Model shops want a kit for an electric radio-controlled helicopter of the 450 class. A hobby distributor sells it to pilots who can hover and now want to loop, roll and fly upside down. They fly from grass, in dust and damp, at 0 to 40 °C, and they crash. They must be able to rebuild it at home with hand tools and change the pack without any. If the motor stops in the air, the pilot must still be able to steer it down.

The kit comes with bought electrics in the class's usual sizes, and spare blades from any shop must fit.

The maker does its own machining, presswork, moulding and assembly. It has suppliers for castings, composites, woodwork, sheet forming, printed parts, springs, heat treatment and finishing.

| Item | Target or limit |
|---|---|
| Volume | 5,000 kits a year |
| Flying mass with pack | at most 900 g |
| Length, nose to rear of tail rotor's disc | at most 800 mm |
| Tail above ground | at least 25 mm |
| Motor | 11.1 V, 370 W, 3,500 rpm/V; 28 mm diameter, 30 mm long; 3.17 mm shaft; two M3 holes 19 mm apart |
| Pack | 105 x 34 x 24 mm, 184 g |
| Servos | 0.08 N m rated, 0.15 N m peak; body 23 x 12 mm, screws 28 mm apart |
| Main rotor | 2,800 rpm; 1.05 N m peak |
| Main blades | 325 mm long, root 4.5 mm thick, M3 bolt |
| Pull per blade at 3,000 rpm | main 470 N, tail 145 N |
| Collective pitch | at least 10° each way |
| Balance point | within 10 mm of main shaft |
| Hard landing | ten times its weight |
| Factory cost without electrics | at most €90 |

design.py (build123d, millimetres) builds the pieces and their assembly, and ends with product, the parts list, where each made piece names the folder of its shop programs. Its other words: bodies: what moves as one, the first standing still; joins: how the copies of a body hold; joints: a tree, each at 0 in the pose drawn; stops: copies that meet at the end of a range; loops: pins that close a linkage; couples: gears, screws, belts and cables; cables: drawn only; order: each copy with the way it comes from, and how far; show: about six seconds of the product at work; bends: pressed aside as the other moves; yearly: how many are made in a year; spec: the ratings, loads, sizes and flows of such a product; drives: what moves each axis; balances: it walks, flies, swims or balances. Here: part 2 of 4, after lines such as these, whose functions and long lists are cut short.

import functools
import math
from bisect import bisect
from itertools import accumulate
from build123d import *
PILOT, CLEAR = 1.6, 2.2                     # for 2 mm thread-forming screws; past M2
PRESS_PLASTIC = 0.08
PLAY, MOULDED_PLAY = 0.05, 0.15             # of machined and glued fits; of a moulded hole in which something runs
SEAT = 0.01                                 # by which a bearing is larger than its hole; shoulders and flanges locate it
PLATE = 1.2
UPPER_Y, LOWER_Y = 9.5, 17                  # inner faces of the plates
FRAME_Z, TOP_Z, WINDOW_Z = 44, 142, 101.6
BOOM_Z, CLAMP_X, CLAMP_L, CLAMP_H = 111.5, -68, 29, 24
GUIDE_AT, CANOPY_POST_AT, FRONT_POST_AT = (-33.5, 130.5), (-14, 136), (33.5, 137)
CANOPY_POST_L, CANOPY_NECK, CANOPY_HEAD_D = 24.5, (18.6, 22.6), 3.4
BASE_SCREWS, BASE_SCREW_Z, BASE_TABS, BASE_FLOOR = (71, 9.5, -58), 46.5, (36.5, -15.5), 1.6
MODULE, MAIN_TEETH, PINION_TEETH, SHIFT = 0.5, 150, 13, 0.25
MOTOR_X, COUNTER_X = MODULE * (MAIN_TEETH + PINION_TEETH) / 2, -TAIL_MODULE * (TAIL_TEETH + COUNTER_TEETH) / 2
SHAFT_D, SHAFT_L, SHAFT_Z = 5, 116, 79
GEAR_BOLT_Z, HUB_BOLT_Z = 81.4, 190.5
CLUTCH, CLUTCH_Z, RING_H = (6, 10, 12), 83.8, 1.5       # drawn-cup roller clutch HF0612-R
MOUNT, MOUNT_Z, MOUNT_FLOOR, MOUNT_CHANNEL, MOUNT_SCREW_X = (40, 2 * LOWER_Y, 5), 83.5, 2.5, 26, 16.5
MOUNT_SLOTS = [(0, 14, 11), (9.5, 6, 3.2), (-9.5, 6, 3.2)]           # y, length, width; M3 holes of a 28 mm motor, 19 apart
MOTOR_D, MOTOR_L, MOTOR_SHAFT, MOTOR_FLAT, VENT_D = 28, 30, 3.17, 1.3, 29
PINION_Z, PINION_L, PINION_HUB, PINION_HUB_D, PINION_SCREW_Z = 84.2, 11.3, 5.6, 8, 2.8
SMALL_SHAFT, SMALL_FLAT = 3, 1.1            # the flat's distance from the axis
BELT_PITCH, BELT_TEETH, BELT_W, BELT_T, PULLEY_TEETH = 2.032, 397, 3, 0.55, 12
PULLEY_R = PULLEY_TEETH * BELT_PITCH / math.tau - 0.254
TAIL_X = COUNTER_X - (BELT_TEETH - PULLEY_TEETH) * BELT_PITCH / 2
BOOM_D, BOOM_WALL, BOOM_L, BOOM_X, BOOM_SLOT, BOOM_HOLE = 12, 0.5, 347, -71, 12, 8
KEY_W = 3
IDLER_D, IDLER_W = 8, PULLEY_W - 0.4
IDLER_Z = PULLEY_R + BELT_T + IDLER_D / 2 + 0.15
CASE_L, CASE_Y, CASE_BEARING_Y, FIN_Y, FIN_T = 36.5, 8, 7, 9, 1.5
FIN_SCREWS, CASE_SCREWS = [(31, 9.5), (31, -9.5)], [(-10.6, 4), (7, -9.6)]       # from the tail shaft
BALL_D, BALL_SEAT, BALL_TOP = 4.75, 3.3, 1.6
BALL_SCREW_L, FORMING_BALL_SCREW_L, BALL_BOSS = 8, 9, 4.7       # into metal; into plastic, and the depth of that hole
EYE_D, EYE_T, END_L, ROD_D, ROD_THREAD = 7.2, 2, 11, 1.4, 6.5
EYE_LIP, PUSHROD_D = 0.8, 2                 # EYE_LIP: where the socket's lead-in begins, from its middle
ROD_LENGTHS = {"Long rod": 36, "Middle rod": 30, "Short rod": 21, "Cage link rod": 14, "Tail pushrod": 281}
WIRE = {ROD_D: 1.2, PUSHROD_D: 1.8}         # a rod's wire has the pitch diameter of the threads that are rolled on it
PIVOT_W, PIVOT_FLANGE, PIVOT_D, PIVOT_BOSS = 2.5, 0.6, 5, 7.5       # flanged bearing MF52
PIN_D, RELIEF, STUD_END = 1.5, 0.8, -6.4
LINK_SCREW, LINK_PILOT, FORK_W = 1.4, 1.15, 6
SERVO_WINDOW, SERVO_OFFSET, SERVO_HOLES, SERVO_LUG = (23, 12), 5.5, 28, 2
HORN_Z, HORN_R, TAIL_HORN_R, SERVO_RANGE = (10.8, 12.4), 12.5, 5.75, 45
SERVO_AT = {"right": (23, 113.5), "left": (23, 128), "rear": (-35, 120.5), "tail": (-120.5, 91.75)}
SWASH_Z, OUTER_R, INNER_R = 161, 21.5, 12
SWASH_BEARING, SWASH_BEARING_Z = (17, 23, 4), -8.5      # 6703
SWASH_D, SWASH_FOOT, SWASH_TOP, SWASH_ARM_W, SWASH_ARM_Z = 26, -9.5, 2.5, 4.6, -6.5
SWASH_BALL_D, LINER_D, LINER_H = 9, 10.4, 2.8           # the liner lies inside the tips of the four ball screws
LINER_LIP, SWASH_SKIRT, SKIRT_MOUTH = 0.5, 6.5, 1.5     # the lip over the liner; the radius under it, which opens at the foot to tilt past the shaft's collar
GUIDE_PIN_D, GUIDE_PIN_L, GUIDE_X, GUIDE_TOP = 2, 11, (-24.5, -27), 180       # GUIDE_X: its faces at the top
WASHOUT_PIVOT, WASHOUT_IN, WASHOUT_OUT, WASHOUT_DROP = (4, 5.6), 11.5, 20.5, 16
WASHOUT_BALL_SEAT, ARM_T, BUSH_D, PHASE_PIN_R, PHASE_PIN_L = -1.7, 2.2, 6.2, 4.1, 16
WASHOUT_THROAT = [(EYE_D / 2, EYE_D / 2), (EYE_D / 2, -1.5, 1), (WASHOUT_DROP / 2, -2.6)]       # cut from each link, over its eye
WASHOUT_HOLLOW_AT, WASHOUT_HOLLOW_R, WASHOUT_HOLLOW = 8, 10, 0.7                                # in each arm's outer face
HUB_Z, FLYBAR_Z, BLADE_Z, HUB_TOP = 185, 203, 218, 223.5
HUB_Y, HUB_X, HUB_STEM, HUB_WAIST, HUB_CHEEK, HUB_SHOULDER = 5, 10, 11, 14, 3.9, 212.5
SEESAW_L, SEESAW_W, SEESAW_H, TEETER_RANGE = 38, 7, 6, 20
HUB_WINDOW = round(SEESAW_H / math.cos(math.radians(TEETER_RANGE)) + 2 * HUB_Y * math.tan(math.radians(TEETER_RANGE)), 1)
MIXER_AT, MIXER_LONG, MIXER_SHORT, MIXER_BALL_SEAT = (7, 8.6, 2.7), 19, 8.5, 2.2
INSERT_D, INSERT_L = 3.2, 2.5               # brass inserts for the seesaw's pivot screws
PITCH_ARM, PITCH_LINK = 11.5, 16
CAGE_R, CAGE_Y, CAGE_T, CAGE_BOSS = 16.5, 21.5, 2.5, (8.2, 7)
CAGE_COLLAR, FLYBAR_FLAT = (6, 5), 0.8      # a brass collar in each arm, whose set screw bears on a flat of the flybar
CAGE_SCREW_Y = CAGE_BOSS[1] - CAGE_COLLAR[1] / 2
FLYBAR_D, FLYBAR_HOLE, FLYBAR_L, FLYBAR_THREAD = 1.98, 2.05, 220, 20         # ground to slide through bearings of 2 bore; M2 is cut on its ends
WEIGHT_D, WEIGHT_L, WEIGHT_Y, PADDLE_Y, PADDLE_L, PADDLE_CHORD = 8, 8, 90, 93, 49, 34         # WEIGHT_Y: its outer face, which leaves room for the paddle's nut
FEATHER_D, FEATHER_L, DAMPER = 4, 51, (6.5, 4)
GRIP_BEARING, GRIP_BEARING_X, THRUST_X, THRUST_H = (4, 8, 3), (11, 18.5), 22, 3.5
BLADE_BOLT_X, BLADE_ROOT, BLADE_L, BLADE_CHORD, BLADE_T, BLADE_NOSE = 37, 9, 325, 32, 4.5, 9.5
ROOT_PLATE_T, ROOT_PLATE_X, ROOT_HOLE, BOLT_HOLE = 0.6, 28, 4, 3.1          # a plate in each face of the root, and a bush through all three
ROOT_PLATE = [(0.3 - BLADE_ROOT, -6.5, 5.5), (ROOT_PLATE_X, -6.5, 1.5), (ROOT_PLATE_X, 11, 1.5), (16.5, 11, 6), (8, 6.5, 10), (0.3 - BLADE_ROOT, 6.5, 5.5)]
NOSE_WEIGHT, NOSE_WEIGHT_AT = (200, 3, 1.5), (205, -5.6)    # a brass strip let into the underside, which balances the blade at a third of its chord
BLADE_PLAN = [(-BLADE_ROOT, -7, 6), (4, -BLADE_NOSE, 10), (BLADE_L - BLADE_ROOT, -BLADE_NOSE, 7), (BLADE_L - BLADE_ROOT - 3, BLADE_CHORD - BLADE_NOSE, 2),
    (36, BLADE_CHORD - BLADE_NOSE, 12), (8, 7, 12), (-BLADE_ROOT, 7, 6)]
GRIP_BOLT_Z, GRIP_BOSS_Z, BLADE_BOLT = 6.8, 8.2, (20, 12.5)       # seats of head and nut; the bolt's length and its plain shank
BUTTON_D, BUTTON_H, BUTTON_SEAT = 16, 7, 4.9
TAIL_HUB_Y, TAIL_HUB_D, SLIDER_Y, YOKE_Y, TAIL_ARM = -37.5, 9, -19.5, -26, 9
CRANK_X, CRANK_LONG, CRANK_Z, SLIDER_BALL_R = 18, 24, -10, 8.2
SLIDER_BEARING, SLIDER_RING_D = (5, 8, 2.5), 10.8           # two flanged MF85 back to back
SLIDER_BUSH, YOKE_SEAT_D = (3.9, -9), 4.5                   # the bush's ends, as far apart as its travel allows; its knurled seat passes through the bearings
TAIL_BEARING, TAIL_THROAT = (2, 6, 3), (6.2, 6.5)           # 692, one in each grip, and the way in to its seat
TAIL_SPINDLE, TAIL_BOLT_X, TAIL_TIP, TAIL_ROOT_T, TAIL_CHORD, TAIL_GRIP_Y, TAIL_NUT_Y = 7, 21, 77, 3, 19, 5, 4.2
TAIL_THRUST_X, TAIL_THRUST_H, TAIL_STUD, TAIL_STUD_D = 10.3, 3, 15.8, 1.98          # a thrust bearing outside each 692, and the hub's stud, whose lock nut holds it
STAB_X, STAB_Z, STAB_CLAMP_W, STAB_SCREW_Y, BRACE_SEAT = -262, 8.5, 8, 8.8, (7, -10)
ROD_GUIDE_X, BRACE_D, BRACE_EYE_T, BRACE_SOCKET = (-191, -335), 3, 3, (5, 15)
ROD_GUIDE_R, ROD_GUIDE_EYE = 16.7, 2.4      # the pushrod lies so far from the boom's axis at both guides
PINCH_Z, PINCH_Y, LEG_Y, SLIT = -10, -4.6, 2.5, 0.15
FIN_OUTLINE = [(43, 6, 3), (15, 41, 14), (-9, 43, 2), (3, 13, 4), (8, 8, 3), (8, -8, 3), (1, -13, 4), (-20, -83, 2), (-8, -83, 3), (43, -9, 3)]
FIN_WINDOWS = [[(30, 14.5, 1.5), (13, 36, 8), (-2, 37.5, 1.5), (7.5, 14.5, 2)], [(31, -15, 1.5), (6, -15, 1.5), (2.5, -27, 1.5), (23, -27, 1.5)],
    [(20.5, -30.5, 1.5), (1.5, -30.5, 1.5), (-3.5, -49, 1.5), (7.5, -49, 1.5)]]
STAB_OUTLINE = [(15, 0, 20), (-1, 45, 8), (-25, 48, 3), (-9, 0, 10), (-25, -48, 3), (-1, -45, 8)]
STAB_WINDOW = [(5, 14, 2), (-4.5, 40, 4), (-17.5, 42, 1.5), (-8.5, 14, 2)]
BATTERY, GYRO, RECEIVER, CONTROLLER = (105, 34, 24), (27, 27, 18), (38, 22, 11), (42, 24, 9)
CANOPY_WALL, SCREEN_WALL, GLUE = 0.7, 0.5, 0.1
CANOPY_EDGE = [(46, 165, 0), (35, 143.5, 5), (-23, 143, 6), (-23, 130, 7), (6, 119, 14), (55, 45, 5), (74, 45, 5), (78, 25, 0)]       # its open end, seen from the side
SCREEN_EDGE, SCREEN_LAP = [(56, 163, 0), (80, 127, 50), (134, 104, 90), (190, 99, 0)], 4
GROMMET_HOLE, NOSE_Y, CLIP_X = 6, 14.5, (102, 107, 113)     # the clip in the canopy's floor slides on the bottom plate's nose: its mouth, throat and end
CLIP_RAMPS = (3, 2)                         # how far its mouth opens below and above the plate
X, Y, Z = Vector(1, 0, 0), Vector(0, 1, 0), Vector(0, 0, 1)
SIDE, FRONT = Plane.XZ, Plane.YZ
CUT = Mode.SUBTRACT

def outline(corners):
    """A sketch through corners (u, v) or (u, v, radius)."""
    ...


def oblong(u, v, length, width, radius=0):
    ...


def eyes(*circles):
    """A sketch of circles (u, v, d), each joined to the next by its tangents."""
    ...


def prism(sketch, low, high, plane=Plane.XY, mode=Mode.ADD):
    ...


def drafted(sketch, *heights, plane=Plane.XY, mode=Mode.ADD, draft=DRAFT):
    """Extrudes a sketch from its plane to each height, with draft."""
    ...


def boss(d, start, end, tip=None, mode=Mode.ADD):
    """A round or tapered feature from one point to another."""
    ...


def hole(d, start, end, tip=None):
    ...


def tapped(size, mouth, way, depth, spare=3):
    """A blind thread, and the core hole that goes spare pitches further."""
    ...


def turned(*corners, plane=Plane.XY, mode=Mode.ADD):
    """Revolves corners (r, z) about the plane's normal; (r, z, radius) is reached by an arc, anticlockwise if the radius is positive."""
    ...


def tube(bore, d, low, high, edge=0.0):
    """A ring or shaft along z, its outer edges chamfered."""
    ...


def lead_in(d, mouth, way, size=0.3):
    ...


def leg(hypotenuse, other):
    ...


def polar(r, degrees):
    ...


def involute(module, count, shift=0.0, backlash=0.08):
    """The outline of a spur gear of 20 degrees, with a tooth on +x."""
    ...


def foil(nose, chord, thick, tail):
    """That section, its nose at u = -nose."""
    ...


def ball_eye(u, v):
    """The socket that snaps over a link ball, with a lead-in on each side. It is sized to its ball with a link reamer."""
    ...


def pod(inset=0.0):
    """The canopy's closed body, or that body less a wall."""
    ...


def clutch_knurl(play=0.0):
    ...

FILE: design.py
def make_guide_pin():
    """The swashplate's rear ball, with its stud and the pin that runs in the guide."""
    r, p = BALL_D / 2, GUIDE_PIN_D / 2
    with BuildPart() as pin:
        turned((0, STUD_END), (0.75, STUD_END), (1, STUD_END + 0.25), (1, -BALL_SEAT - RELIEF), (0.7, -BALL_SEAT - RELIEF), (0.7, -BALL_SEAT), (1.8, -BALL_SEAT), (1.8, -3),
            (1.5, -2.6), (1.5, -leg(r, 1.5)), (p, leg(r, p), r), (p, GUIDE_PIN_L - 0.3), (p - 0.3, GUIDE_PIN_L), (0, GUIDE_PIN_L))
    return pin.part


def rod_end(d, drilled):
    """For a rod of the diameter d, which is screwed in or out to set the link's length."""
    r = d / 2 + 0.9
    with BuildPart() as end:
        prism(eyes((0, 0, EYE_D), (5.5, 0, 2.6)), -EYE_T / 2, EYE_T / 2)
        turned((0, 3.2), (0.9, 3.2), (r, 5), (r, END_L - 0.3), (r - 0.3, END_L), (0, END_L), plane=FRONT)
        tapped(d, X * END_L, -X, ROD_THREAD, 2) if drilled else hole(1, X * END_L, X * (END_L - 3))
        ball_eye(0, 0)
    return end.part


def make_link_end(drilled=True):
    return rod_end(ROD_D, drilled)


def make_pushrod_end(drilled=True):
    return rod_end(PUSHROD_D, drilled)


def link_rod(length, d=ROD_D):
    with BuildPart() as rod:
        tube(0, WIRE[d], -length / 2, length / 2)
        for side in (1, -1):
            boss(d, Z * side * length / 2, Z * side * (length / 2 - ROD_THREAD))
    return rod.part


def make_long_rod():
    return link_rod(ROD_LENGTHS["Long rod"])


def make_middle_rod():
    return link_rod(ROD_LENGTHS["Middle rod"])


def make_short_rod():
    return link_rod(ROD_LENGTHS["Short rod"])


def make_cage_link_rod():
    return link_rod(ROD_LENGTHS["Cage link rod"])


def make_tail_pushrod():
    return link_rod(ROD_LENGTHS["Tail pushrod"], PUSHROD_D)


def make_pitch_link():
    with BuildPart() as link:
        for x in (0, PITCH_LINK):
            prism(eyes((x, 0, EYE_D), (PITCH_LINK / 2 + (1 if x else -1), 0, 2.8)), -EYE_T / 2, EYE_T / 2)
        prism(outline(oblong(PITCH_LINK / 2, 0, 4, 2.9)), -EYE_T / 2, EYE_T / 2)
        ball_eye(0, 0)
        ball_eye(PITCH_LINK, 0)
    return link.part


# Swashplate, about the centre of its ball
SWASH_ARMS = (60, 180, 300)
SWASH_SEAT = OUTER_R - BALL_SEAT
SWASH_BLANK = [(10.75, SWASH_FOOT), (SWASH_D / 2 - 0.4, SWASH_FOOT), (SWASH_D / 2, SWASH_FOOT + 0.4), (SWASH_D / 2, SWASH_ARM_Z), (SWASH_SEAT + 0.3, -2.5),
    (SWASH_SEAT + 0.3, SWASH_TOP), (SWASH_SEAT - 2, SWASH_TOP), (SWASH_SEAT - 3, SWASH_TOP - 1.2), (SWASH_SEAT - 3, -4),
               (SWASH_BEARING[1] / 2 + 0.3, -4), ((SWASH_BEARING[1] + PLAY) / 2, -4.3), ((SWASH_BEARING[1] + PLAY) / 2, SWASH_BEARING_Z), (10.75, SWASH_BEARING_Z)]
SWASH_BORE = [(SWASH_SKIRT + SKIRT_MOUTH, SWASH_BEARING_Z), (SWASH_SKIRT, SWASH_BEARING_Z + SKIRT_MOUTH), (SWASH_SKIRT, -3), (LINER_D / 2, -2), (LINER_D / 2, LINER_H / 2),
              (LINER_D / 2 - LINER_LIP, LINER_H / 2), (LINER_D / 2 - LINER_LIP, SWASH_TOP)]          # of the inner ring, from its foot


def swash_star():
    with BuildSketch() as star:
        Circle(SWASH_D / 2 + 0.2)
        with PolarLocations(SWASH_SEAT / 2, 3, start_angle=SWASH_ARMS[0]):
            Rectangle(SWASH_SEAT, SWASH_ARM_W)
        fillet([v for v in star.vertices() if abs(math.hypot(v.X, v.Y) - SWASH_D / 2) < 0.3 and abs(v.Y) > 0.01], 3.2)
    return star.sketch


def make_swash_outer_ring():
    with BuildPart() as ring:
        turned(*SWASH_BLANK)
        prism(swash_star(), SWASH_FOOT, SWASH_TOP, mode=Mode.INTERSECT)
        for angle in SWASH_ARMS:
            hole(2, polar(SWASH_SEAT + 1, angle), polar(SWASH_SEAT - 4, angle))
    return ring.part


def make_swash_inner_ring():
    r, low, seat = (SWASH_BEARING[0] - PLAY) / 2, SWASH_BEARING_Z, INNER_R - BALL_SEAT
    shoulder = low + SWASH_BEARING[2]
    with BuildPart() as ring:
        turned((r - 0.3, low), (r, low + 0.3), (r, shoulder), (9.2, shoulder), (9.2, SWASH_TOP - 0.4), (8.8, SWASH_TOP), *SWASH_BORE[::-1])
        with BuildSketch() as flats:
            with PolarLocations(seat + 1, 4):
                Rectangle(2, 8)
        prism(flats.sketch, -3.8, SWASH_TOP, mode=CUT)
        for angle in range(0, 360, 90):
            hole(2, polar(seat, angle), polar(4.6, angle))
    return ring.part


def make_swash_liner():
    with BuildPart() as liner:
        tube(0, LINER_D - 0.1, -LINER_H / 2, LINER_H / 2, 0.2)
        Sphere((SWASH_BALL_D + PLAY) / 2, mode=CUT)
    return liner.part


def make_swash_ball():
    r, bore = SWASH_BALL_D / 2, (SHAFT_D + 0.04) / 2
    with BuildPart() as ball:
        turned((bore, -3.2), (leg(r, 3.2), -3.2), (leg(r, 3.2), 3.2, r), (bore, 3.2))
    return ball.part


# Washout
def make_washout_base():
    x, y = WASHOUT_PIVOT
    with BuildPart() as base:
        drafted(eyes((-PHASE_PIN_R, 0, 4.4), (0, 0, 9.4), (PHASE_PIN_R, 0, 4.4)), 3.5, -3.5)
        for side in (1, -1):
            turned((0, 1.5), (2.4, 1.5), (2.4, y - 1), (1.5, y), (0, y), plane=Plane((side * x, 0, 0), z_dir=Y * side))
            hole(PILOT, (side * x, side * y, 0), (side * x, side * 1.1, 0))
        hole(BUSH_D - PRESS_PLASTIC, Z * -3.5, Z * 3.5)
        prism(eyes((-PHASE_PIN_R, 0, PIN_D + MOULDED_PLAY), (PHASE_PIN_R, 0, PIN_D + MOULDED_PLAY)), -3.5, 3.5, mode=CUT)
    return base.part


def make_washout_bush():
    """Knurled where it sits in the base."""
    r, bore = BUSH_D / 2, (SHAFT_D + 0.04) / 2
    with BuildPart() as bush:
        turned((bore, -6), (3.25, -6), (3.25, -3.5), (r, -3.5), (r, 3.3), (r - 0.2, 3.5), (bore, 3.5))
    return bush.part


def pivot_boss():
    """Takes two flanged bearings, which together reach from z = 0 to 5."""
    low, high = PIVOT_FLANGE, 2 * PIVOT_W - PIVOT_FLANGE
    boss(PIVOT_BOSS, Z * low, Z * high, PIVOT_BOSS - 0.15)
    hole(PIVOT_D - SEAT, Z * low, Z * high)
    lead_in(PIVOT_D, Z * low, Z, 0.2)
    lead_in(PIVOT_D, Z * high, -Z, 0.2)


def make_washout_arm():
    """At low collective pitch the mixer rod leans into its hollow."""
    low, high = PIVOT_FLANGE, PIVOT_FLANGE + ARM_T
    with BuildPart() as arm:
        prism(eyes((-WASHOUT_OUT, 0, 4.4), (0, 0, 6), (WASHOUT_IN, 0, 4)), low, high)
        with Locations((-WASHOUT_HOLLOW_AT, 0, high - WASHOUT_HOLLOW + WASHOUT_HOLLOW_R)):
            Cylinder(WASHOUT_HOLLOW_R, PIVOT_BOSS, rotation=(90, 0, 0), mode=CUT)
        boss(4.4, (-WASHOUT_OUT, 0, low), (-WASHOUT_OUT, 0, WASHOUT_BALL_SEAT), 3.8)
        pivot_boss()
        hole(PILOT, (-WASHOUT_OUT, 0, WASHOUT_BALL_SEAT), (-WASHOUT_OUT, 0, high))
        hole(PIN_D + MOULDED_PLAY, (WASHOUT_IN, 0, low), (WASHOUT_IN, 0, high))
    return arm.part


WASHOUT_FORK_Y = WASHOUT_PIVOT[1] + PIVOT_FLANGE + ARM_T / 2


def make_washout_link():
    """About its ball; x up to the pin, which lies along y. Its waist keeps inside the outer ring's arms as the swashplate tilts.
    At high collective pitch the cage link's lower eye dips into its throat."""
    y, x = -WASHOUT_FORK_Y, WASHOUT_DROP
    with BuildPart() as link:
        prism(eyes((0, 0, EYE_D), (6.5, y / 2, 3.2), (x - 6, y, 5.6)), -EYE_T / 2, EYE_T / 2)
        prism(outline(WASHOUT_THROAT), -EYE_T / 2, EYE_T / 2, mode=CUT)
        prism(eyes((x - 6, 0, 2.2), (x, 0, 4)), -y - FORK_W / 2, -y + FORK_W / 2, SIDE)
        prism(outline(oblong(x + 0.6, y, 10, ARM_T + 0.2)), -3, 3, mode=CUT)
        hole(PIN_D - PLAY, (x, y - FORK_W / 2, 0), (x, y + FORK_W / 2, 0))
        ball_eye(0, 0)
    return link.part


# Rotor head
HUB_SEAT_X, HUB_CHAMFER, HUB_HEAD_R = HUB_CHEEK + PIVOT_W - PIVOT_FLANGE, 2, 11.4
HUB_BLANK = [(0, HUB_Z), (HUB_STEM / 2 - 0.3, HUB_Z), (HUB_STEM / 2, HUB_Z + 0.3), (HUB_STEM / 2, 195.5), (HUB_WAIST / 2, 199.5), (HUB_WAIST / 2, HUB_SHOULDER),
    (HUB_HEAD_R - HUB_CHAMFER, HUB_SHOULDER), (HUB_HEAD_R, HUB_SHOULDER + HUB_CHAMFER), (HUB_HEAD_R, HUB_TOP), (0, HUB_TOP)]


def make_rotor_hub():
    """About its foot. The mixing levers rise past the chamfer under its head."""
    at = lambda x, y, z: Vector(x, y, z - HUB_Z)
    top = HUB_TOP - HUB_Z
    with BuildPart() as hub:
        turned(*[(r, z - HUB_Z) for r, z in HUB_BLANK])
        prism(outline([(-HUB_Y, 0), (HUB_Y, 0), (HUB_Y, top - HUB_CHAMFER), (HUB_Y - HUB_CHAMFER, top), (HUB_CHAMFER - HUB_Y, top), (-HUB_Y, top - HUB_CHAMFER)]), -HUB_X,
            HUB_X, FRONT, Mode.INTERSECT)
        prism(outline(oblong(0, FLYBAR_Z - HUB_Z, 2 * HUB_CHEEK + 0.2, HUB_WINDOW, 1.6)), -HUB_Y, HUB_Y, SIDE, CUT)
        hole(SHAFT_D + 0.02, (0, 0, 0), at(0, 0, SHAFT_Z + SHAFT_L + 0.6))
        lead_in(SHAFT_D + 0.02, (0, 0, 0), Z, 0.2)
        hole(CLEAR, at(0, -HUB_Y, HUB_BOLT_Z), at(0, HUB_Y, HUB_BOLT_Z))
        hole(5, at(-HUB_X, 0, BLADE_Z), at(HUB_X, 0, BLADE_Z))
        hole(2, at(0, 0, HUB_TOP), at(0, 0, BLADE_Z))
        for side in (1, -1):
            hole(DAMPER[0], at(side * HUB_X, 0, BLADE_Z), at(side * (HUB_X - DAMPER[1]), 0, BLADE_Z))
            lead_in(DAMPER[0], at(side * HUB_X, 0, BLADE_Z), X * -side)
            hole(PIVOT_D - SEAT, at(0, 0, FLYBAR_Z), at(side * HUB_X, 0, FLYBAR_Z))
            hole(6.5, at(side * HUB_SEAT_X, 0, FLYBAR_Z), at(side * HUB_X, 0, FLYBAR_Z))
            hole(PIN_D, (side * PHASE_PIN_R, 0, 0), (side * PHASE_PIN_R, 0, 4))
    return hub.part


def make_head_button():
    with BuildPart() as button:
        turned((CLEAR / 2, 0), (2.8, 0), (2.8, 3), (BUTTON_D / 2, 4), (BUTTON_D / 2, 4.8), (2.6, BUTTON_H, 16), (CLEAR / 2, BUTTON_H))
        hole(4, Z * BUTTON_H, Z * BUTTON_SEAT)
    return button.part


def make_feathering_shaft():
    with BuildPart() as shaft:
        tube(0, FEATHER_D - 0.01, -FEATHER_L / 2, FEATHER_L / 2, 0.2)
        for side in (1, -1):
            tapped(2.5, Z * side * FEATHER_L / 2, Z * -side, 7)
    return shaft.part


def make_damper():
    with BuildPart() as damper:
        tube(FEATHER_D - 0.15, DAMPER[0] + 0.15, 0, DAMPER[1], 0.4)
    return damper.part


def make_damper_spacer():
    with BuildPart() as spacer:
        tube(FEATHER_D + 0.05, 5.6, 0, GRIP_BEARING_X[0] - HUB_X)
    return spacer.part


def make_thrust_shim():
    with BuildPart() as shim:
        tube(6.5, GRIP_BEARING[1] - 0.1, 0, THRUST_X - GRIP_BEARING_X[1] - GRIP_BEARING[2])
    return shim.part


PITCH_SEAT_X = MIXER_AT[0] + MIXER_BALL_SEAT


def make_main_grip(drilled=True):
    """About the hub's centre, along x. The bolt's hole is drilled, so that no weld line lies behind it."""
    near, far, fork, bore = GRIP_BEARING_X[0] + 0.2, BLADE_BOLT_X + 6, BLADE_BOLT_X - BLADE_ROOT - 0.6, (GRIP_BEARING[1] - SEAT) / 2
    with BuildPart() as grip:
        turned((0, near), (5.2, near), (5.6, near + 0.5), (5.6, 19), (6.2, 25), (6.2, BLADE_BOLT_X), (0, BLADE_BOLT_X), plane=FRONT)
        drafted(eyes((25, 0, 5), (BLADE_BOLT_X, 0, 8.4)), 7, -7, draft=5)
        drafted(eyes((BLADE_BOLT_X, 0, 12.2)), 5, -5, draft=4)
        drafted(eyes((BLADE_BOLT_X, 0, 10)), GRIP_BOSS_Z, -GRIP_BOSS_Z, draft=4)
        drafted(eyes((16.5, 4.5, 5), (PITCH_SEAT_X + 4, PITCH_ARM, 4.4)), 1.8, -1.8)
        boss(4.4, (PITCH_SEAT_X, PITCH_ARM, 0), (PITCH_SEAT_X + BALL_BOSS + 1, PITCH_ARM, 0))
        hole(PILOT, (PITCH_SEAT_X, PITCH_ARM, 0), (PITCH_SEAT_X + BALL_BOSS, PITCH_ARM, 0))
        prism(outline(oblong(fork + 10, 0, 20, 20)), -BLADE_T / 2, BLADE_T / 2, mode=CUT)
        hole(GRIP_BEARING[1] - SEAT, X * near, X * (GRIP_BEARING_X[0] + GRIP_BEARING[2]))
        lead_in(GRIP_BEARING[1], X * near, X)
        hole(6.8, X * near, X * GRIP_BEARING_X[1])
        turned((0, GRIP_BEARING_X[1]), (bore, GRIP_BEARING_X[1]), (bore, THRUST_X - 0.5), (4.08, THRUST_X), (4.3, far + 1), (0, far + 1), plane=FRONT, mode=CUT)
        hole(5.8, (BLADE_BOLT_X, 0, GRIP_BOSS_Z), (BLADE_BOLT_X, 0, GRIP_BOLT_Z))
        with BuildSketch(Plane.XY.offset(-GRIP_BOLT_Z)):
            with Locations((BLADE_BOLT_X, 0)):
                RegularPolygon(2.8, 6, major_radius=False)          # M3 nut, 5.5 across flats
        extrude(amount=-2, mode=CUT)
        if drilled:
            hole(BOLT_HOLE, (BLADE_BOLT_X, 0, -GRIP_BOSS_Z), (BLADE_BOLT_X, 0, GRIP_BOSS_Z))
    return grip.part


BLADE_FOIL = (BLADE_NOSE - 0.1, BLADE_CHORD - 0.2, BLADE_T - 0.1, 0.7)          # nose, chord, thickness, trailing edge
ROOT_Z = BLADE_T / 2 - ROOT_PLATE_T
WEIGHT_GROOVE = oblong(*NOSE_WEIGHT_AT, NOSE_WEIGHT[0] + 2, NOSE_WEIGHT[1] + 0.2, 1.5)


def make_main_blade():
    """About its bolt, the leading edge toward -y. The weight's groove is blind, so that wood stands between the weight and the tip."""
    with BuildPart() as blade:
        prism(foil(*BLADE_FOIL), -BLADE_ROOT - 1, BLADE_L, FRONT)
        prism(outline(BLADE_PLAN), -BLADE_T, BLADE_T, mode=Mode.INTERSECT)
        for side in (1, -1):
            prism(outline(oblong(0, side * (ROOT_Z + 1), 2 * ROOT_PLATE_X, 2)), -BLADE_CHORD, BLADE_CHORD, SIDE, CUT)
        prism(outline(WEIGHT_GROOVE), -BLADE_T, 0, mode=CUT)
        hole(ROOT_HOLE, Z * -BLADE_T, Z * BLADE_T)
    return blade.part


def make_root_plate():
    with BuildPart() as plate:
        prism(outline(ROOT_PLATE), 0, ROOT_PLATE_T)
        hole(ROOT_HOLE, (0, 0, 0), Z * ROOT_PLATE_T)
    return plate.part


def make_root_bush():
    """A little short, so that the grip's cheeks bear on the plates."""
    with BuildPart() as bush:
        tube(BOLT_HOLE, ROOT_HOLE - 0.04, PLAY - BLADE_T / 2, BLADE_T / 2 - PLAY, 0.1)
    return bush.part


def make_nose_weight():
    with BuildPart() as weight:
        Box(*NOSE_WEIGHT)
    return weight.part


def make_seesaw():
    """Along y, about its pivot. The levers' screws pass over the flybar."""
    _, y, z = MIXER_AT
    floor, bore = SEESAW_L / 2 - PIVOT_W + PIVOT_FLANGE - 0.2, (PIVOT_D - SEAT) / 2
    with BuildPart() as seesaw:
        prism(outline(oblong(0, 0, SEESAW_W, SEESAW_H, 1.8)), -6, 6, SIDE)
        for side in (1, -1):
            end = Plane((0, 0, 0), z_dir=Y * side)
            turned((0, 5), (2.5, 5), (2.5, 14), (3.4, 15.5), (3.4, SEESAW_L / 2), (0, SEESAW_L / 2), plane=end)
            prism(eyes((side * y, 0, 4.4), (side * y, z, 4.2)), *sorted((side * SEESAW_W / 2, -side * 2.6)), FRONT)
        hole(INSERT_D - PLAY, X * -HUB_CHEEK, X * HUB_CHEEK)
        for side in (1, -1):
            hole(PILOT, (side * SEESAW_W / 2, side * y, z), (-side * 2.6, side * y, z))
            turned((0, 0), (1.2, 0), (1.4, floor), (bore, floor), (bore, SEESAW_L / 2 - 0.2), (bore + 0.2, SEESAW_L / 2), (0, SEESAW_L / 2),
                plane=Plane((0, 0, 0), z_dir=Y * side), mode=CUT)
    return seesaw.part


def make_mixing_lever():
    """Cranked, so that its balls lie level with the flybar."""
    top, y, end = 2 * PIVOT_W - PIVOT_FLANGE, -MIXER_AT[2], MIXER_BALL_SEAT + FORMING_BALL_SCREW_L - BALL_TOP - BALL_SEAT
    with BuildPart() as lever:
        prism(eyes((-MIXER_LONG, y, 4.2), (0, 0, 6), (MIXER_SHORT, y, 4.2)), MIXER_BALL_SEAT, top)
        pivot_boss()
        for x in (-MIXER_LONG, MIXER_SHORT):
            boss(4.6, (x, y, MIXER_BALL_SEAT), (x, y, end))
            hole(PILOT, (x, y, MIXER_BALL_SEAT), (x, y, end))
    return lever.part


def make_cage_collar():
    """In the arm's frame. It is knurled, and the arm is moulded round it."""
    with BuildPart() as collar:
        tube(FLYBAR_HOLE, CAGE_COLLAR[0], CAGE_BOSS[1] - CAGE_COLLAR[1], CAGE_BOSS[1])
        hole(3, Z * CAGE_SCREW_Y, (0, CAGE_COLLAR[0], CAGE_SCREW_Y))
    return collar.part


def make_cage_arm():
    """Its inner face on z = 0."""
    d, high = CAGE_BOSS
    with BuildPart() as arm:
        prism(eyes((-CAGE_R, 0, 5), (0, 0, d + 0.4), (CAGE_R, 0, 5)), 0, CAGE_T)
        boss(d + 0.2, Z * CAGE_T, Z * high, d)
        boss(4, (0, 0, 0), Z * (SEESAW_L / 2 + PIVOT_FLANGE - CAGE_Y), 3.2)
        hole(FLYBAR_HOLE + 0.1, Z * -2, Z * high)
        hole(CAGE_COLLAR[0], Z * (high - CAGE_COLLAR[1]), Z * high)
        hole(3.1, Z * CAGE_SCREW_Y, (0, d, CAGE_SCREW_Y))
        for x in (CAGE_R, -CAGE_R):
            hole(CLEAR, (x, 0, 0), (x, 0, CAGE_T))
    return arm.part


def make_cage_rod():
    r, waist = BALL_D / 2, 1.3
    half = [(waist, 10), (2, 12.5), (2, CAGE_Y - 0.2), (1.8, CAGE_Y), (0, CAGE_Y)]
    with BuildPart() as rod:
        turned(*[(a, -z) for a, z in half[::-1]], (waist, -leg(r, waist)), (waist, leg(r, waist), r), *half)
        for side in (1, -1):
            tapped(2, Z * side * CAGE_Y, Z * -side, 4.5)
    return rod.part


FLYBAR_FLATS = [(middle - 2, middle + 2) for side in (-1, 1) for middle in [FLYBAR_L / 2 + side * (CAGE_Y + CAGE_SCREW_Y)]]


def make_flybar():
    """From one end along z, its flats on +x."""
    with BuildPart() as bar:
        tube(0, FLYBAR_D, 0, FLYBAR_L, 0.2)
        for low, high in FLYBAR_FLATS:
            prism(outline(oblong(FLYBAR_FLAT + 1, 0, 2, FLYBAR_D)), low, high, mode=CUT)
    return bar.part


def make_flybar_weight():
    with BuildPart() as weight:
        tube(FLYBAR_HOLE, WEIGHT_D, 0, WEIGHT_L, 0.9)
        hole(3, Z * WEIGHT_L / 2, (5, 0, WEIGHT_L / 2))
    return weight.part


PADDLE_THREAD = FLYBAR_L / 2 - PADDLE_Y + 1.5


def make_paddle(drilled=True):
    """From its root along x, the leading edge toward -y."""
    nose, tail = 10, PADDLE_CHORD - 10
    with BuildPart() as paddle:
        prism(foil(nose, PADDLE_CHORD + 0.2, 3.6, 0.8), 0, PADDLE_L, FRONT)
        prism(outline([(0, -nose - 1), (PADDLE_L - 3, -nose - 1, 5), (PADDLE_L, tail, 3), (14, tail, 2), (0, 6, 2)]), -3, 3, mode=Mode.INTERSECT)
        turned((0, 0), (2.2, 0), (2.2, 12), (1.2, 20), (0, 20), plane=FRONT)
        if drilled:
            tapped(2, (0, 0, 0), X, PADDLE_THREAD, 2)
        else:
            hole(1.5, (0, 0, 0), X * 12, 1.2)
    return paddle.part


# Tail
def make_boom():
    """From its front end along -x."""
    with BuildPart() as boom:
        prism(eyes((0, 0, BOOM_D)), -BOOM_L, 0, FRONT)
        hole(BOOM_D - 2 * BOOM_WALL, (0, 0, 0), X * -BOOM_L)
        prism(eyes((2, 0, KEY_W), (KEY_W / 2 - BOOM_SLOT, 0, KEY_W)), -BOOM_D, BOOM_D, SIDE, CUT)
        hole(KEY_W, (BOOM_HOLE - BOOM_L, 0, 0), (BOOM_HOLE - BOOM_L, -BOOM_D, 0))
    return boom.part


BOOM_END = BOOM_X - BOOM_L - TAIL_X


def tail_case(side):
    """The half on that side, about the tail shaft."""
    face, at = SIDE.offset(-side * SLIT), lambda x, y, z: Vector(x, side * y, z)
    with BuildPart() as case:
        boss(BOOM_D + 3.4, X * 4, X * CASE_L)
        prism(outline(oblong(20, 0, 50, 20)), *sorted((-side * SLIT, side * 10)), SIDE, CUT)
        drafted(eyes((0, 0, 18), (0, IDLER_Z, 12.2)), -side * (CASE_Y - SLIT), plane=face, draft=2)
        boss(12, at(0, CASE_Y, 0), at(0, CASE_BEARING_Y + 4, 0), 11.4)
        for x, z in FIN_SCREWS:
            drafted(eyes((x, z, 4.8), (x, z * 0.55, 4)), -side * ((FIN_Y if side > 0 else 6) - SLIT), plane=face)
        for x, z in CASE_SCREWS:
            drafted(eyes((x, z, 4.8), (x * 0.7, z * 0.7, 4)), -side * (4 - SLIT), plane=face)
            boss(4, at(x, 0, z), at(x, SLIT, z))        # the halves meet here, and stay apart at the boom
        if side < 0:
            drafted(outline(oblong(CRANK_X, -4.5, 5.6, 4, 0.8)), -SLIDER_Y - 2, plane=SIDE.offset(2))           # arm for the bellcrank
            turned((0, CRANK_Z), (1.5, CRANK_Z), (2.5, CRANK_Z + 1), (2.5, -2.9), (0, -2.9), plane=Plane((CRANK_X, SLIDER_Y, 0)))
            hole(PILOT, (CRANK_X, SLIDER_Y, CRANK_Z), (CRANK_X, SLIDER_Y, -3.8))
        drafted(eyes((0, 0, 14.6), (0, IDLER_Z, 9)), -side * (CASE_Y - 1.6 - SLIT), plane=face, mode=CUT, draft=2)
        boss(4, at(0, CASE_Y - 1, IDLER_Z), at(0, IDLER_W / 2 + 0.2, IDLER_Z), 3.8)
        hole(2, at(0, 0, IDLER_Z), at(0, 5.2, IDLER_Z))
        hole(BOOM_D - 2 * BOOM_WALL, X * 3, X * BOOM_END)
        hole(BOOM_D, X * BOOM_END, X * CASE_L)
        if side < 0:
            boss(KEY_W - 0.1, at(BOOM_END + BOOM_HOLE, 6.5, 0), at(BOOM_END + BOOM_HOLE, 5.3, 0))
        hole(8 - SEAT, at(0, 5, 0), at(0, CASE_BEARING_Y + 3, 0))       # seat of an MR83 bearing
        lead_in(8, at(0, CASE_Y - 1.6, 0), Y * side)
        hole(6.8, at(0, 5, 0), at(0, CASE_BEARING_Y + 4, 0))
        for x, z in FIN_SCREWS + CASE_SCREWS:
            hole(CLEAR, at(x, 0, z), at(x, FIN_Y, z), CLEAR + 0.2) if side > 0 else hole(PILOT, at(x, 0, z), at(x, FIN_Y, z))
    return case.part


def make_tail_case_left():
    return tail_case(1)


def make_tail_case_right():
    return tail_case(-1)


def make_belt_idler():
    with BuildPart() as idler:
        tube(2 + MOULDED_PLAY, IDLER_D, -IDLER_W / 2, IDLER_W / 2, 0.2)
    return idler.part


def make_bellcrank():
    """Its bearings from z = 0 to 5; the long arm along y, the cup for the slider's ball on -x."""
    low, high, ball = PIVOT_FLANGE, PIVOT_FLANGE + ARM_T, 2 * PIVOT_W - CRANK_Z - SLIDER_BALL_R
    with BuildPart() as crank:
        prism(eyes((-CRANK_X, 0, 5.5), (0, 0, 6.5), (0, CRANK_LONG, 4.2)), low, high)
        pivot_boss()
        boss(7.4, (-CRANK_X, 0, low), (-CRANK_X, 0, ball + 2), 7.2)
        hole(BALL_D + MOULDED_PLAY, (-CRANK_X, 0, ball - 1), (-CRANK_X, 0, ball + 2))
        hole(BALL_D + MOULDED_PLAY, (-CRANK_X, 0, ball - 1), (-CRANK_X, 0, low), BALL_D + 0.3)
        lead_in(BALL_D + MOULDED_PLAY, (-CRANK_X, 0, ball + 2), -Z)
        boss(4.6, (0, CRANK_LONG, low), (0, CRANK_LONG, low + BALL_BOSS))
        hole(PILOT, (0, CRANK_LONG, low), (0, CRANK_LONG, low + BALL_BOSS))
    return crank.part


def make_slider_bush():
    """About the middle of its bearings, its flange toward +z; stepped down and knurled where it sits in the yoke."""
    (top, foot), r, seat, bore, w = SLIDER_BUSH, (SLIDER_BEARING[0] - 0.01) / 2, YOKE_SEAT_D / 2, (SMALL_SHAFT + 0.04) / 2, SLIDER_BEARING[2]
    with BuildPart() as bush:
        turned((bore, foot), (seat - 0.15, foot), (seat, foot + 0.3), (seat, 0.1 - w), (r, 0.4 - w), (r, w), (3, w), (3, top), (bore, top))
    return bush.part


def make_slider_ring():
    """Shut in between the flanges of its two bearings. Its ball lies close to the shaft, so that the bellcrank hardly cocks the bush."""
    w = SLIDER_BEARING[2] - PIVOT_FLANGE
    with BuildPart() as ring:
        tube(SLIDER_BEARING[1] - SEAT, SLIDER_RING_D, -w, w, 0.3)
        boss(2.8, X * (SLIDER_RING_D / 2 - 0.6), X * SLIDER_BALL_R)
        with Locations(Plane(X * SLIDER_BALL_R, z_dir=X)):
            Sphere(BALL_D / 2)
        for way in (Z, -Z):
            lead_in(SLIDER_BEARING[1], way * w, -way, 0.2)
    return ring.part


def make_pitch_yoke():
    """Along x, about its pins' plane; its nose shuts in the slider's bearings."""
    nose = SLIDER_Y - YOKE_Y - SLIDER_BEARING[2]
    with BuildPart() as yoke:
        prism(eyes((-TAIL_ARM, 0, 3.8), (0, 0, 4), (TAIL_ARM, 0, 3.8)), -FORK_W / 2, FORK_W / 2, SIDE)
        boss(7.8, Z * -2, Z * 2)
        boss(7, Z * 2, Z * nose, 6)
        hole(YOKE_SEAT_D - PRESS_PLASTIC, Z * -2, Z * nose)
        for side in (1, -1):
            prism(outline(oblong(side * TAIL_ARM, 0, 5.6, EYE_T + 0.2)), -3, 3, mode=CUT)
            hole(LINK_PILOT, (side * TAIL_ARM, -FORK_W / 2, 0), (side * TAIL_ARM, FORK_W / 2, 0))
    return yoke.part


TAIL_LINK = YOKE_Y - TAIL_HUB_Y

def make_tail_link():
    with BuildPart() as link:
        prism(eyes((0, 0, EYE_D), (5.5, 0, 3), (TAIL_LINK, 0, 4)), -EYE_T / 2, EYE_T / 2)
        hole(LINK_SCREW + MOULDED_PLAY, (TAIL_LINK, 0, -1), (TAIL_LINK, 0, 1))
        ball_eye(0, 0)
    return link.part


TAIL_HUB_HALF = [(TAIL_HUB_D / 2, 2.2), (TAIL_HUB_D / 2 - 0.8, 3), (2, 3), (2, TAIL_SPINDLE - 0.5), (1.55, TAIL_SPINDLE)]


def make_tail_hub():
    """Its spindles along z, each with a stud for a lock nut; the shaft along y, the set screw on +x."""
    half = [*TAIL_HUB_HALF, (TAIL_STUD_D / 2, TAIL_SPINDLE), (TAIL_STUD_D / 2, TAIL_STUD - 0.2), (TAIL_STUD_D / 2 - 0.2, TAIL_STUD), (0, TAIL_STUD)]
    with BuildPart() as hub:
        turned(*[(r, -z) for r, z in half[::-1]], *half)
        hole(SMALL_SHAFT + 0.01, Y * -TAIL_HUB_D, Y * TAIL_HUB_D)
        hole(3, (0, 0, 0), X * TAIL_HUB_D)
    return hub.part


def make_tail_grip():
    """About the hub's centre, along x; the blade's bolt along z."""
    near, fork, seat = BALL_SEAT, TAIL_BOLT_X - 5.6, TAIL_SPINDLE + TAIL_BEARING[2]
    with BuildPart() as grip:
        turned((0, near), (3.6, near), (4, near + 0.4), (4.3, seat), (4.3, TAIL_BOLT_X - 2), (0, TAIL_BOLT_X - 2), plane=FRONT)
        drafted(eyes((TAIL_BOLT_X - 4, 0, 7), (TAIL_BOLT_X, 0, 8.4)), TAIL_NUT_Y, -TAIL_NUT_Y, draft=4)
        drafted(eyes((TAIL_BOLT_X, 0, 7.6)), TAIL_NUT_Y + 1.6, -TAIL_GRIP_Y, draft=4)
        prism(eyes((near + 3, 3, 4), (near + 2.2, TAIL_ARM, 3.6)), -1.5, 1.5)
        boss(4.2, (near, TAIL_ARM, 0), (near + BALL_BOSS + 2.8, TAIL_ARM, 0))           # its end also stops the folding blade
        hole(PILOT, (near, TAIL_ARM, 0), (near + BALL_BOSS, TAIL_ARM, 0))
        prism(outline(oblong(fork + 10, 0, 20, 20)), -TAIL_ROOT_T / 2, TAIL_ROOT_T / 2, mode=CUT)
        hole(4 + MOULDED_PLAY, X * near, X * seat)
        hole(4.9, X * (TAIL_SPINDLE - 0.2), X * seat)
        hole(TAIL_BEARING[1] - SEAT, X * TAIL_SPINDLE, X * seat)
        hole(TAIL_THROAT[0], X * seat, X * (TAIL_BOLT_X + 5), TAIL_THROAT[1])
        hole(2 + MOULDED_PLAY, (TAIL_BOLT_X, 0, -TAIL_GRIP_Y), (TAIL_BOLT_X, 0, TAIL_NUT_Y))
        with BuildSketch(Plane.XY.offset(TAIL_NUT_Y)):
            with Locations((TAIL_BOLT_X, 0)):
                RegularPolygon(2, 6, major_radius=False)            # snug on an M2 nut, 4 across flats
        extrude(amount=2, mode=CUT)
    return grip.part


def make_tail_shim():
    """Between the outer ring of the grip's ball bearing and the thrust bearing."""
    with BuildPart() as shim:
        tube(4.8, TAIL_BEARING[1], 0, TAIL_THRUST_X - TAIL_SPINDLE - TAIL_BEARING[2])
    return shim.part


def make_tail_blade():
    """About its bolt, the leading edge toward -y."""
    tip, nose = TAIL_TIP - TAIL_BOLT_X, 6
    with BuildPart() as blade:
        prism(foil(nose, TAIL_CHORD + 0.2, 2, 0.6), 3, tip, FRONT)
        prism(outline([(3, -3), (14, -nose - 0.5), (tip - 1, -nose - 0.5, 4), (tip - 1 + 1, TAIL_CHORD - nose - 2, 2), (20, TAIL_CHORD - nose, 10), (3, 3)]), -2, 2,
            mode=Mode.INTERSECT)
        prism(eyes((0, 0, 9.4), (7, 0, 6)), -TAIL_ROOT_T / 2, TAIL_ROOT_T / 2)
        hole(2 + MOULDED_PLAY, Z * -2, Z * 2)
    return blade.part


def fin(corners, windows, holes):
    with BuildPart() as plate:
        prism(outline(corners), 0, FIN_T)
        for window in windows:
            prism(outline(window), 0, FIN_T, mode=CUT)
        for u, v in holes:
            hole(CLEAR, (u, v, 0), (u, v, FIN_T))
    return plate.part


def make_vertical_fin():
    return fin(FIN_OUTLINE, FIN_WINDOWS, FIN_SCREWS)


def make_horizontal_fin():
    return fin(STAB_OUTLINE, [[(x, side * y, r) for x, y, r in STAB_WINDOW] for side in (1, -1)], [(0, STAB_SCREW_Y), (0, -STAB_SCREW_Y)])


def make_fin_saddle():
    """The clamp's upper half, about the boom's axis."""
    wide = STAB_SCREW_Y + 2.2
    with BuildPart() as saddle:
        drafted(outline(oblong(0, 0, STAB_CLAMP_W, 2 * wide, 2)), SLIT - STAB_Z, plane=Plane.XY.offset(STAB_Z))
        hole(BOOM_D, X * -5, X * 5)
        for y in (STAB_SCREW_Y, -STAB_SCREW_Y):
            hole(CLEAR, (0, y, 0), (0, y, STAB_Z))
    return saddle.part


def make_fin_clamp():
    """The lower half, with the lug for the braces."""
    wide, (lug, z) = STAB_SCREW_Y + 2.2, BRACE_SEAT
    half = [(wide, -SLIT), (wide, -5.5, 1), (lug, -6.2), (lug, z - 2.2, 1)]
    with BuildPart() as clamp:
        prism(outline(half + [(-c[0], *c[1:]) for c in half[::-1]]), -2.6, 2.6, FRONT)
        hole(BOOM_D, X * -5, X * 5)
        hole(PILOT, (0, -lug, z), (0, lug, z))
        for y in (STAB_SCREW_Y, -STAB_SCREW_Y):
            hole(PILOT, (0, y, 0), (0, y, -6.2))
    return clamp.part


def make_servo_clamp():
    """A slit ring about the boom's axis; its long leg takes the servo's lug."""
    z = SERVO_AT["tail"][1] - BOOM_Z
    with BuildPart() as clamp:
        boss(BOOM_D + 3.6, X * -2.4, X * 2.4)
        prism(outline([(-LEG_Y, -6), (-LEG_Y, z - 4, 1), (LEG_Y, z - 4, 1), (LEG_Y, -6)]), -2.4, 2.4, FRONT)
        boss(4.4, (0, -1, PINCH_Z), (0, PINCH_Y, PINCH_Z))
        hole(BOOM_D, X * -3, X * 3)
        prism(outline([(-0.5, -5), (-0.5, PINCH_Z - 4), (LEG_Y + 1, PINCH_Z - 4), (LEG_Y + 1, PINCH_Z - 3), (0.5, PINCH_Z - 3), (0.5, -5)]), -3, 3, FRONT, CUT)
        hole(CLEAR, (0, 0, PINCH_Z), (0, LEG_Y, PINCH_Z))
        for height in (PINCH_Z, z):
            hole(PILOT, (0, LEG_Y, height), (0, PINCH_Y, height))
    return clamp.part


def make_rod_guide():
    """A ring on the boom, its eye toward +x."""
    with BuildPart() as guide:
        prism(eyes((0, 0, BOOM_D + 3)), -1.5, 1.5)
        prism(eyes((7, 0, 4), (ROD_GUIDE_R, 0, 5.4)), -1.5, 1.5)
        hole(BOOM_D + MOULDED_PLAY, Z * -2, Z * 2)
        hole(ROD_GUIDE_EYE, (ROD_GUIDE_R, 0, -2), (ROD_GUIDE_R, 0, 2))
        for side in (1, -1):
            lead_in(ROD_GUIDE_EYE, (ROD_GUIDE_R, 0, side * 1.5), Z * -side, 0.4)
    return guide.part


BRACE_FROM = Vector(BASE_SCREWS[-1], LOWER_Y + PLATE + BRACE_EYE_T / 2, BASE_SCREW_Z)
BRACE_TO = Vector(STAB_X, BRACE_SEAT[0] + BRACE_EYE_T / 2, BOOM_Z + BRACE_SEAT[1])
BRACE_LEAN = math.degrees(math.asin((BRACE_FROM - BRACE_TO).Y / (BRACE_FROM - BRACE_TO).length))
BRACE_L = round((BRACE_FROM - BRACE_TO).length - 2 * BRACE_SOCKET[0] - 1)


def make_brace_end():
    """About its eye; the socket leans toward +z."""
    way = Vector(math.cos(math.radians(BRACE_LEAN)), 0, math.sin(math.radians(BRACE_LEAN)))
    with BuildPart() as end:
        prism(eyes((0, 0, 5.6), (5, 0, 3.4)), -BRACE_EYE_T / 2, BRACE_EYE_T / 2)
        turned((0, 3.6), (1.2, 3.6), (2.3, 6), (2.3, BRACE_SOCKET[1] - 0.4), (2, BRACE_SOCKET[1]), (0, BRACE_SOCKET[1]), plane=Plane((0, 0, 0), Y, way))
        hole(BRACE_D + MOULDED_PLAY, way * BRACE_SOCKET[0], way * (BRACE_SOCKET[1] + 1))
        hole(CLEAR, Z * -2, Z * 2)
    return end.part


def make_brace():
    with BuildPart() as brace:
        tube(BRACE_D - 1, BRACE_D, -BRACE_L / 2, BRACE_L / 2)
    return brace.part


# Canopy
def screen_side(rise=0.0):
    return outline([(x + rise * 0.4, z + rise, r) for x, z, r in SCREEN_EDGE] + [(SCREEN_EDGE[-1][0] + 5, 175)])


def canopy_opening():
    return outline(CANOPY_EDGE + [(-50, 25), (-50, 165)])


def make_canopy():
    with BuildPart() as canopy:
        add(pod())
        add(pod(CANOPY_WALL), mode=CUT)
        prism(canopy_opening(), -50, 50, SIDE, CUT)
        prism(screen_side(SCREEN_LAP), -50, 50, SIDE, CUT)
        hole(GROMMET_HOLE, (CANOPY_POST_AT[0], -50, CANOPY_POST_AT[1]), (CANOPY_POST_AT[0], 50, CANOPY_POST_AT[1]))
    return canopy.part


def make_windscreen():
    with BuildPart() as screen:
        add(pod(-GLUE - SCREEN_WALL))
        prism(screen_side(), -50, 50, SIDE, Mode.INTERSECT)
        add(pod(-GLUE), mode=CUT)
    return screen.part


def make_canopy_clip():
    """Its foot follows the canopy's floor; its two lips reach over the bottom plate's edges, and ramps lead the plate in."""
    under, over, wide, tip = FRAME_Z - MOULDED_PLAY, FRAME_Z + BASE_FLOOR + MOULDED_PLAY, NOSE_Y + 0.2, CONTROLLER[1] / 2 + 0.4
    (mouth, throat, end), (down, up) = CLIP_X, CLIP_RAMPS
    half = lambda low: [(wide + 1.6, low), (wide + 1.6, over + up + 0.6, 0.5), (tip, over + up + 0.6), (tip, over), (wide, over), (wide, under)]
    jaws = lambda low: outline(half(low) + [(-c[0], *c[1:]) for c in half(low)[::-1]])
    with BuildPart() as clip:
        drafted(jaws(30), end - throat, plane=FRONT.offset(throat), draft=0.6)
        add(pod(CANOPY_WALL + GLUE), mode=Mode.INTERSECT)
        drafted(jaws(under - down - 0.5), mouth - throat, plane=FRONT.offset(throat), draft=0.6)
        drafted(outline(oblong(0, under - 2.4, 2 * wide - 6, 2, 0.8)), throat - end, plane=FRONT.offset(end), mode=CUT, draft=0.6)
        prism(outline([(mouth, under - down), (throat, under), (throat, over), (mouth, over + up)]), -wide, wide, SIDE, CUT)
    return clip.part


# Bought parts
def hex_socket(across, top, depth):
    with BuildSketch(Plane.XY.offset(top)) as socket:
        RegularPolygon(across / 2, 6, major_radius=False)
    extrude(socket.sketch, amount=-depth, mode=CUT)


def cross_recess(size, top, depth):
    with BuildSketch(Plane.XY.offset(top)) as cross:
        Rectangle(size, size / 4)
        Rectangle(size / 4, size)
    extrude(cross.sketch, amount=-depth, mode=CUT)


def shank(d, length):
    return (0, -length), (0.38 * d, -length), (d / 2, 0.12 * d - length)


def make_cap_screw(d, length):
    head = {2: 3.8, 3: 5.5}[d] / 2
    with BuildPart() as screw:
        turned(*shank(d, length), (d / 2, 0), (head, 0), (head, 0.9 * d), (head - 0.08 * d, d), (0, d))
        hex_socket(d - 0.5, d, 0.55 * d)
    return screw.part


def make_pan_screw(length, head=3.6, high=1.3, d=2):
    with BuildPart() as screw:
        turned(*shank(d, length), (d / 2, 0), (head / 2, 0), (head / 2, high / 2), (0.6 * d, high), (0, high))
        cross_recess(d, high, 0.4 * d)
    return screw.part


def make_button_screw():
    with BuildPart() as screw:
        turned(*shank(2.5, 6), (1.25, 0), (2.35, 0), (2.35, 0.2), (0.95, 1.4, 2.6), (0, 1.4))
        hex_socket(1.5, 1.4, 1)
    return screw.part


def make_ball_screw(length):
    """Countersunk in the ball, its top on z = 0."""
    with BuildPart() as screw:
        turned(*shank(2, length), (1, -0.6), (1.6, 0), (1.2, 0.2), (0, 0.2))
        cross_recess(1.9, 0.2, 0.6)
    return screw.part


def make_set_screw(d, length):
    with BuildPart() as screw:
        turned(*shank(d, length), (d / 2, 0), (0, 0))
        hex_socket({2: 0.9, 3: 1.5}[d], 0, 0.4 * length)
    return screw.part


def make_nut(d, across, high, collar=0.0, sides=6):
    with BuildPart() as nut:
        with BuildSketch():
            RegularPolygon(across / 2, sides, major_radius=False, rotation=45 * (sides == 4))
        extrude(amount=high)
        if collar:
            boss(across - 0.3, Z * high, Z * (high + collar), across - 1.1)
        hole(d, (0, 0, 0), Z * (high + collar))
    return nut.part


def make_ring(bore, d, high, edge=0.0):
    with BuildPart() as ring:
        tube(bore, d, 0, high, edge)
    return ring.part


CUP_FLOOR = 0.5


def make_cup_washer():
    with BuildPart() as washer:
        turned((1.05, 0), (2.5, 0), (2.8, 0.4), (2.8, 1.5), (2.5, 1.9), (2, 1.9), (2, CUP_FLOOR), (1.05, CUP_FLOOR))
    return washer.part


def make_bearing(bore, d, width, flange=0.0):
    """Outer ring with its shields and balls, and inner ring with its raceway, from z = 0; a flange lies at z = 0."""
    split, rim, deep = (bore + 0.36 * (d - bore)) / 2, d / 2 - 0.12 * (d - bore), 0.09 * (d - bore)
    outside = [(d / 2 + flange, 0), (d / 2 + flange, flange), (d / 2, flange)] if flange else [(d / 2, 0)]
    race = lambda r: [(r, width / 2 - deep), (r - deep, width / 2), (r, width / 2 + deep)]
    with BuildPart() as outer:
        turned((split + 0.03, 0.2), (rim, 0.2), (rim, 0), *outside, (d / 2, width), (rim, width), (rim, width - 0.2), (split + 0.03, width - 0.2), *race(split + 0.03)[::-1])
    with BuildPart() as inner:
        turned((bore / 2, 0), (split, 0), *race(split), (split, width), (bore / 2, width))
    return outer.part, inner.part


def make_thrust_cage():
    """Housing washer, balls and cage of a thrust bearing."""
    with BuildPart() as cage:
        turned((2.1, 0), (4, 0), (4, 1), (3.7, 1), (3.7, THRUST_H - 1.03), (2.1, THRUST_H - 1.03))
    return cage.part


def make_tail_thrust_cage():
    with BuildPart() as cage:
        turned((1.1, 0), (3, 0), (3, 0.9), (2.7, 0.9), (2.7, TAIL_THRUST_H - 0.93), (1.1, TAIL_THRUST_H - 0.93))
    return cage.part


def make_clutch():
    with BuildPart() as clutch:
        tube(*CLUTCH[:2], 0, CLUTCH[2], 0.3)
        prism(clutch_knurl(), 0, CLUTCH[2], mode=CUT)
    return clutch.part


def make_pinion():
    with BuildPart() as pinion:
        tube(0, PINION_HUB_D, 0, PINION_HUB, 0.1)
        prism(involute(MODULE, PINION_TEETH, SHIFT, 0.04), PINION_HUB, PINION_L)
        hole(MOTOR_SHAFT + 0.02, (0, 0, 0), Z * PINION_L)
        hole(3, Z * PINION_SCREW_Z, (PINION_HUB_D, 0, PINION_SCREW_Z))
    return pinion.part


def make_grommet():
    high = CANOPY_NECK[1] - CANOPY_NECK[0]
    with BuildPart() as grommet:
        turned((1.45, 0), (4, 0), (4.5, 0.5), (4.5, 1.3), (GROMMET_HOLE / 2, 1.5), (GROMMET_HOLE / 2, high - 1.5), (4.5, high - 1.3), (4.5, high - 0.5), (4, high),
            (1.45, high))
    return grommet.part


def make_belt():
    """Its back and cords, from the front pulley's centre along -x, with a quarter turn. Its teeth are."""
    span, r = TAIL_X - COUNTER_X, PULLEY_R + BELT_T / 2 + 0.01
    with BuildPart() as belt:
        for plane in (Plane((0, 0, 0), -Y, Z), Plane(X * span, Z, -Y)):
            with BuildSketch(Plane(plane.origin, plane.x_dir, -plane.y_dir)) as band:
                with Locations((r, 0)):
                    Rectangle(BELT_T, BELT_W)
            revolve(band.sketch, Axis(plane.origin, plane.z_dir), 180)
        for side in (1, -1):
            sections = []
            for k in range(9):
                with BuildSketch(Plane((span * k / 8, side * r * (1 - k / 8), side * r * k / 8), (0, *polar(1, 90 * k / 8)), X)) as band:
                    Rectangle(BELT_T, BELT_W)
                sections.append(band.sketch)
            loft(sections)
    return belt.part


def make_motor_stator():
    """Its mounting face on z = 0: end shield, bearing tube and twelve wound poles."""
    with BuildPart() as stator:
        turned((1.62, 0), (MOTOR_D / 2 - 1.5, 0), (MOTOR_D / 2, -1.5), (MOTOR_D / 2, -5), (5, -5), (5, -25), (1.62, -25))
        with BuildSketch(Plane.XY.offset(-7)):
            with PolarLocations(7.7, 12):
                Trapezoid(4.6, 6, 80, rotation=90)
        extrude(amount=-17)
        for y, _, _ in MOUNT_SLOTS[1:]:
            hole(3, (0, y, 0), (0, y, -4.5))
    return stator.part


def make_motor_rotor():
    """Bell with its magnets, and shaft."""
    top = PINION_Z + PINION_L - MOUNT_Z
    with BuildPart() as rotor:
        turned((0, -MOTOR_L), (10, -MOTOR_L), (MOTOR_D / 2, -26.5), (MOTOR_D / 2, -5.5), (11.3, -5.5), (11.3, -26), (3, -26), (3, -25.05), (MOTOR_SHAFT / 2, -25.05),
            (MOTOR_SHAFT / 2, top), (0, top))
        prism(outline(oblong(MOTOR_FLAT + 1, 0, 2, 4)), 1, top, mode=CUT)
        for angle in range(0, 360, 60):
            hole(4, (*polar(7, angle), -MOTOR_L), (*polar(7, angle), -26))
    return rotor.part


def make_servo_case():
    """About its output, the underside of its lugs on z = 0."""
    with BuildPart() as case:
        prism(outline(oblong(SERVO_OFFSET, 0, SERVO_WINDOW[0] - 0.2, SERVO_WINDOW[1] - 0.2, 0.8)), -18, 5.5)
        prism(outline(oblong(SERVO_OFFSET, 0, 32, SERVO_WINDOW[1] - 0.2, 1)), 0, SERVO_LUG)
        prism(eyes((0, 0, 11.4)), 5.5, 8.8)
        prism(eyes((0, 0, 4.8), (6, 0, 4.8)), 5.5, 8.8)
        hole(4.7, Z * 4, Z * 8.8)
        for z in (-14.5, -2.5):         # seams of the bottom and the gear cover
            prism(outline(oblong(SERVO_OFFSET, 0, *SERVO_WINDOW)) - outline(oblong(SERVO_OFFSET, 0, SERVO_WINDOW[0] - 0.6, SERVO_WINDOW[1] - 0.6, 0.6)), z, z + 0.3, mode=CUT)
        for side in (1, -1):
            hole(CLEAR, (SERVO_OFFSET + side * SERVO_HOLES / 2, 0, 0), (SERVO_OFFSET + side * SERVO_HOLES / 2, 0, SERVO_LUG))
            for y in (4.2, -4.2):           # the heads of its four screws
                head = Plane((SERVO_OFFSET + side * 9.6, y, -18), x_dir=X)
                turned((0.7, 0), (1.2, 0), (1.2, 0.6), (1, 0.6), (1, 0.3), plane=head, mode=CUT)
                for slot in ((1.1, 0.3), (0.3, 1.1)):
                    prism(outline(oblong(0, 0, *slot)), 0, 0.4, head, CUT)
        for x, r in ((-1.5, 2.4), (SERVO_OFFSET, 1.3)):
            turned((r, 0), (r + 0.4, 0), (r + 0.4, 0.2), (r, 0.2), plane=Plane((x, 0, -18)), mode=CUT)
    return case.part


def make_servo_output():
    """The output gear's spline."""
    with BuildPart() as output:
        boss(4.6, Z * 4.05, Z * (HORN_Z[1] - 1.2))
        hole(2, Z * (HORN_Z[1] - 1.2), Z * 5)
    return output.part


def make_servo_horn():
    with BuildPart() as horn:
        boss(6.8, Z * 9.2, Z * HORN_Z[0])
        prism(eyes((0, 0, 7), (HORN_R, 0, 4.6)), *HORN_Z)
        hole(4.57, Z * 9.2, Z * (HORN_Z[1] - 1.2))
        hole(CLEAR, Z * 9.2, Z * HORN_Z[1])
        for r in (TAIL_HORN_R, HORN_R):
            hole(2.05, (r, 0, HORN_Z[0]), (r, 0, HORN_Z[1]))
        for r in (8, 10.25):
            hole(0.9, (r, 0, HORN_Z[0]), (r, 0, HORN_Z[1]))
    return horn.part
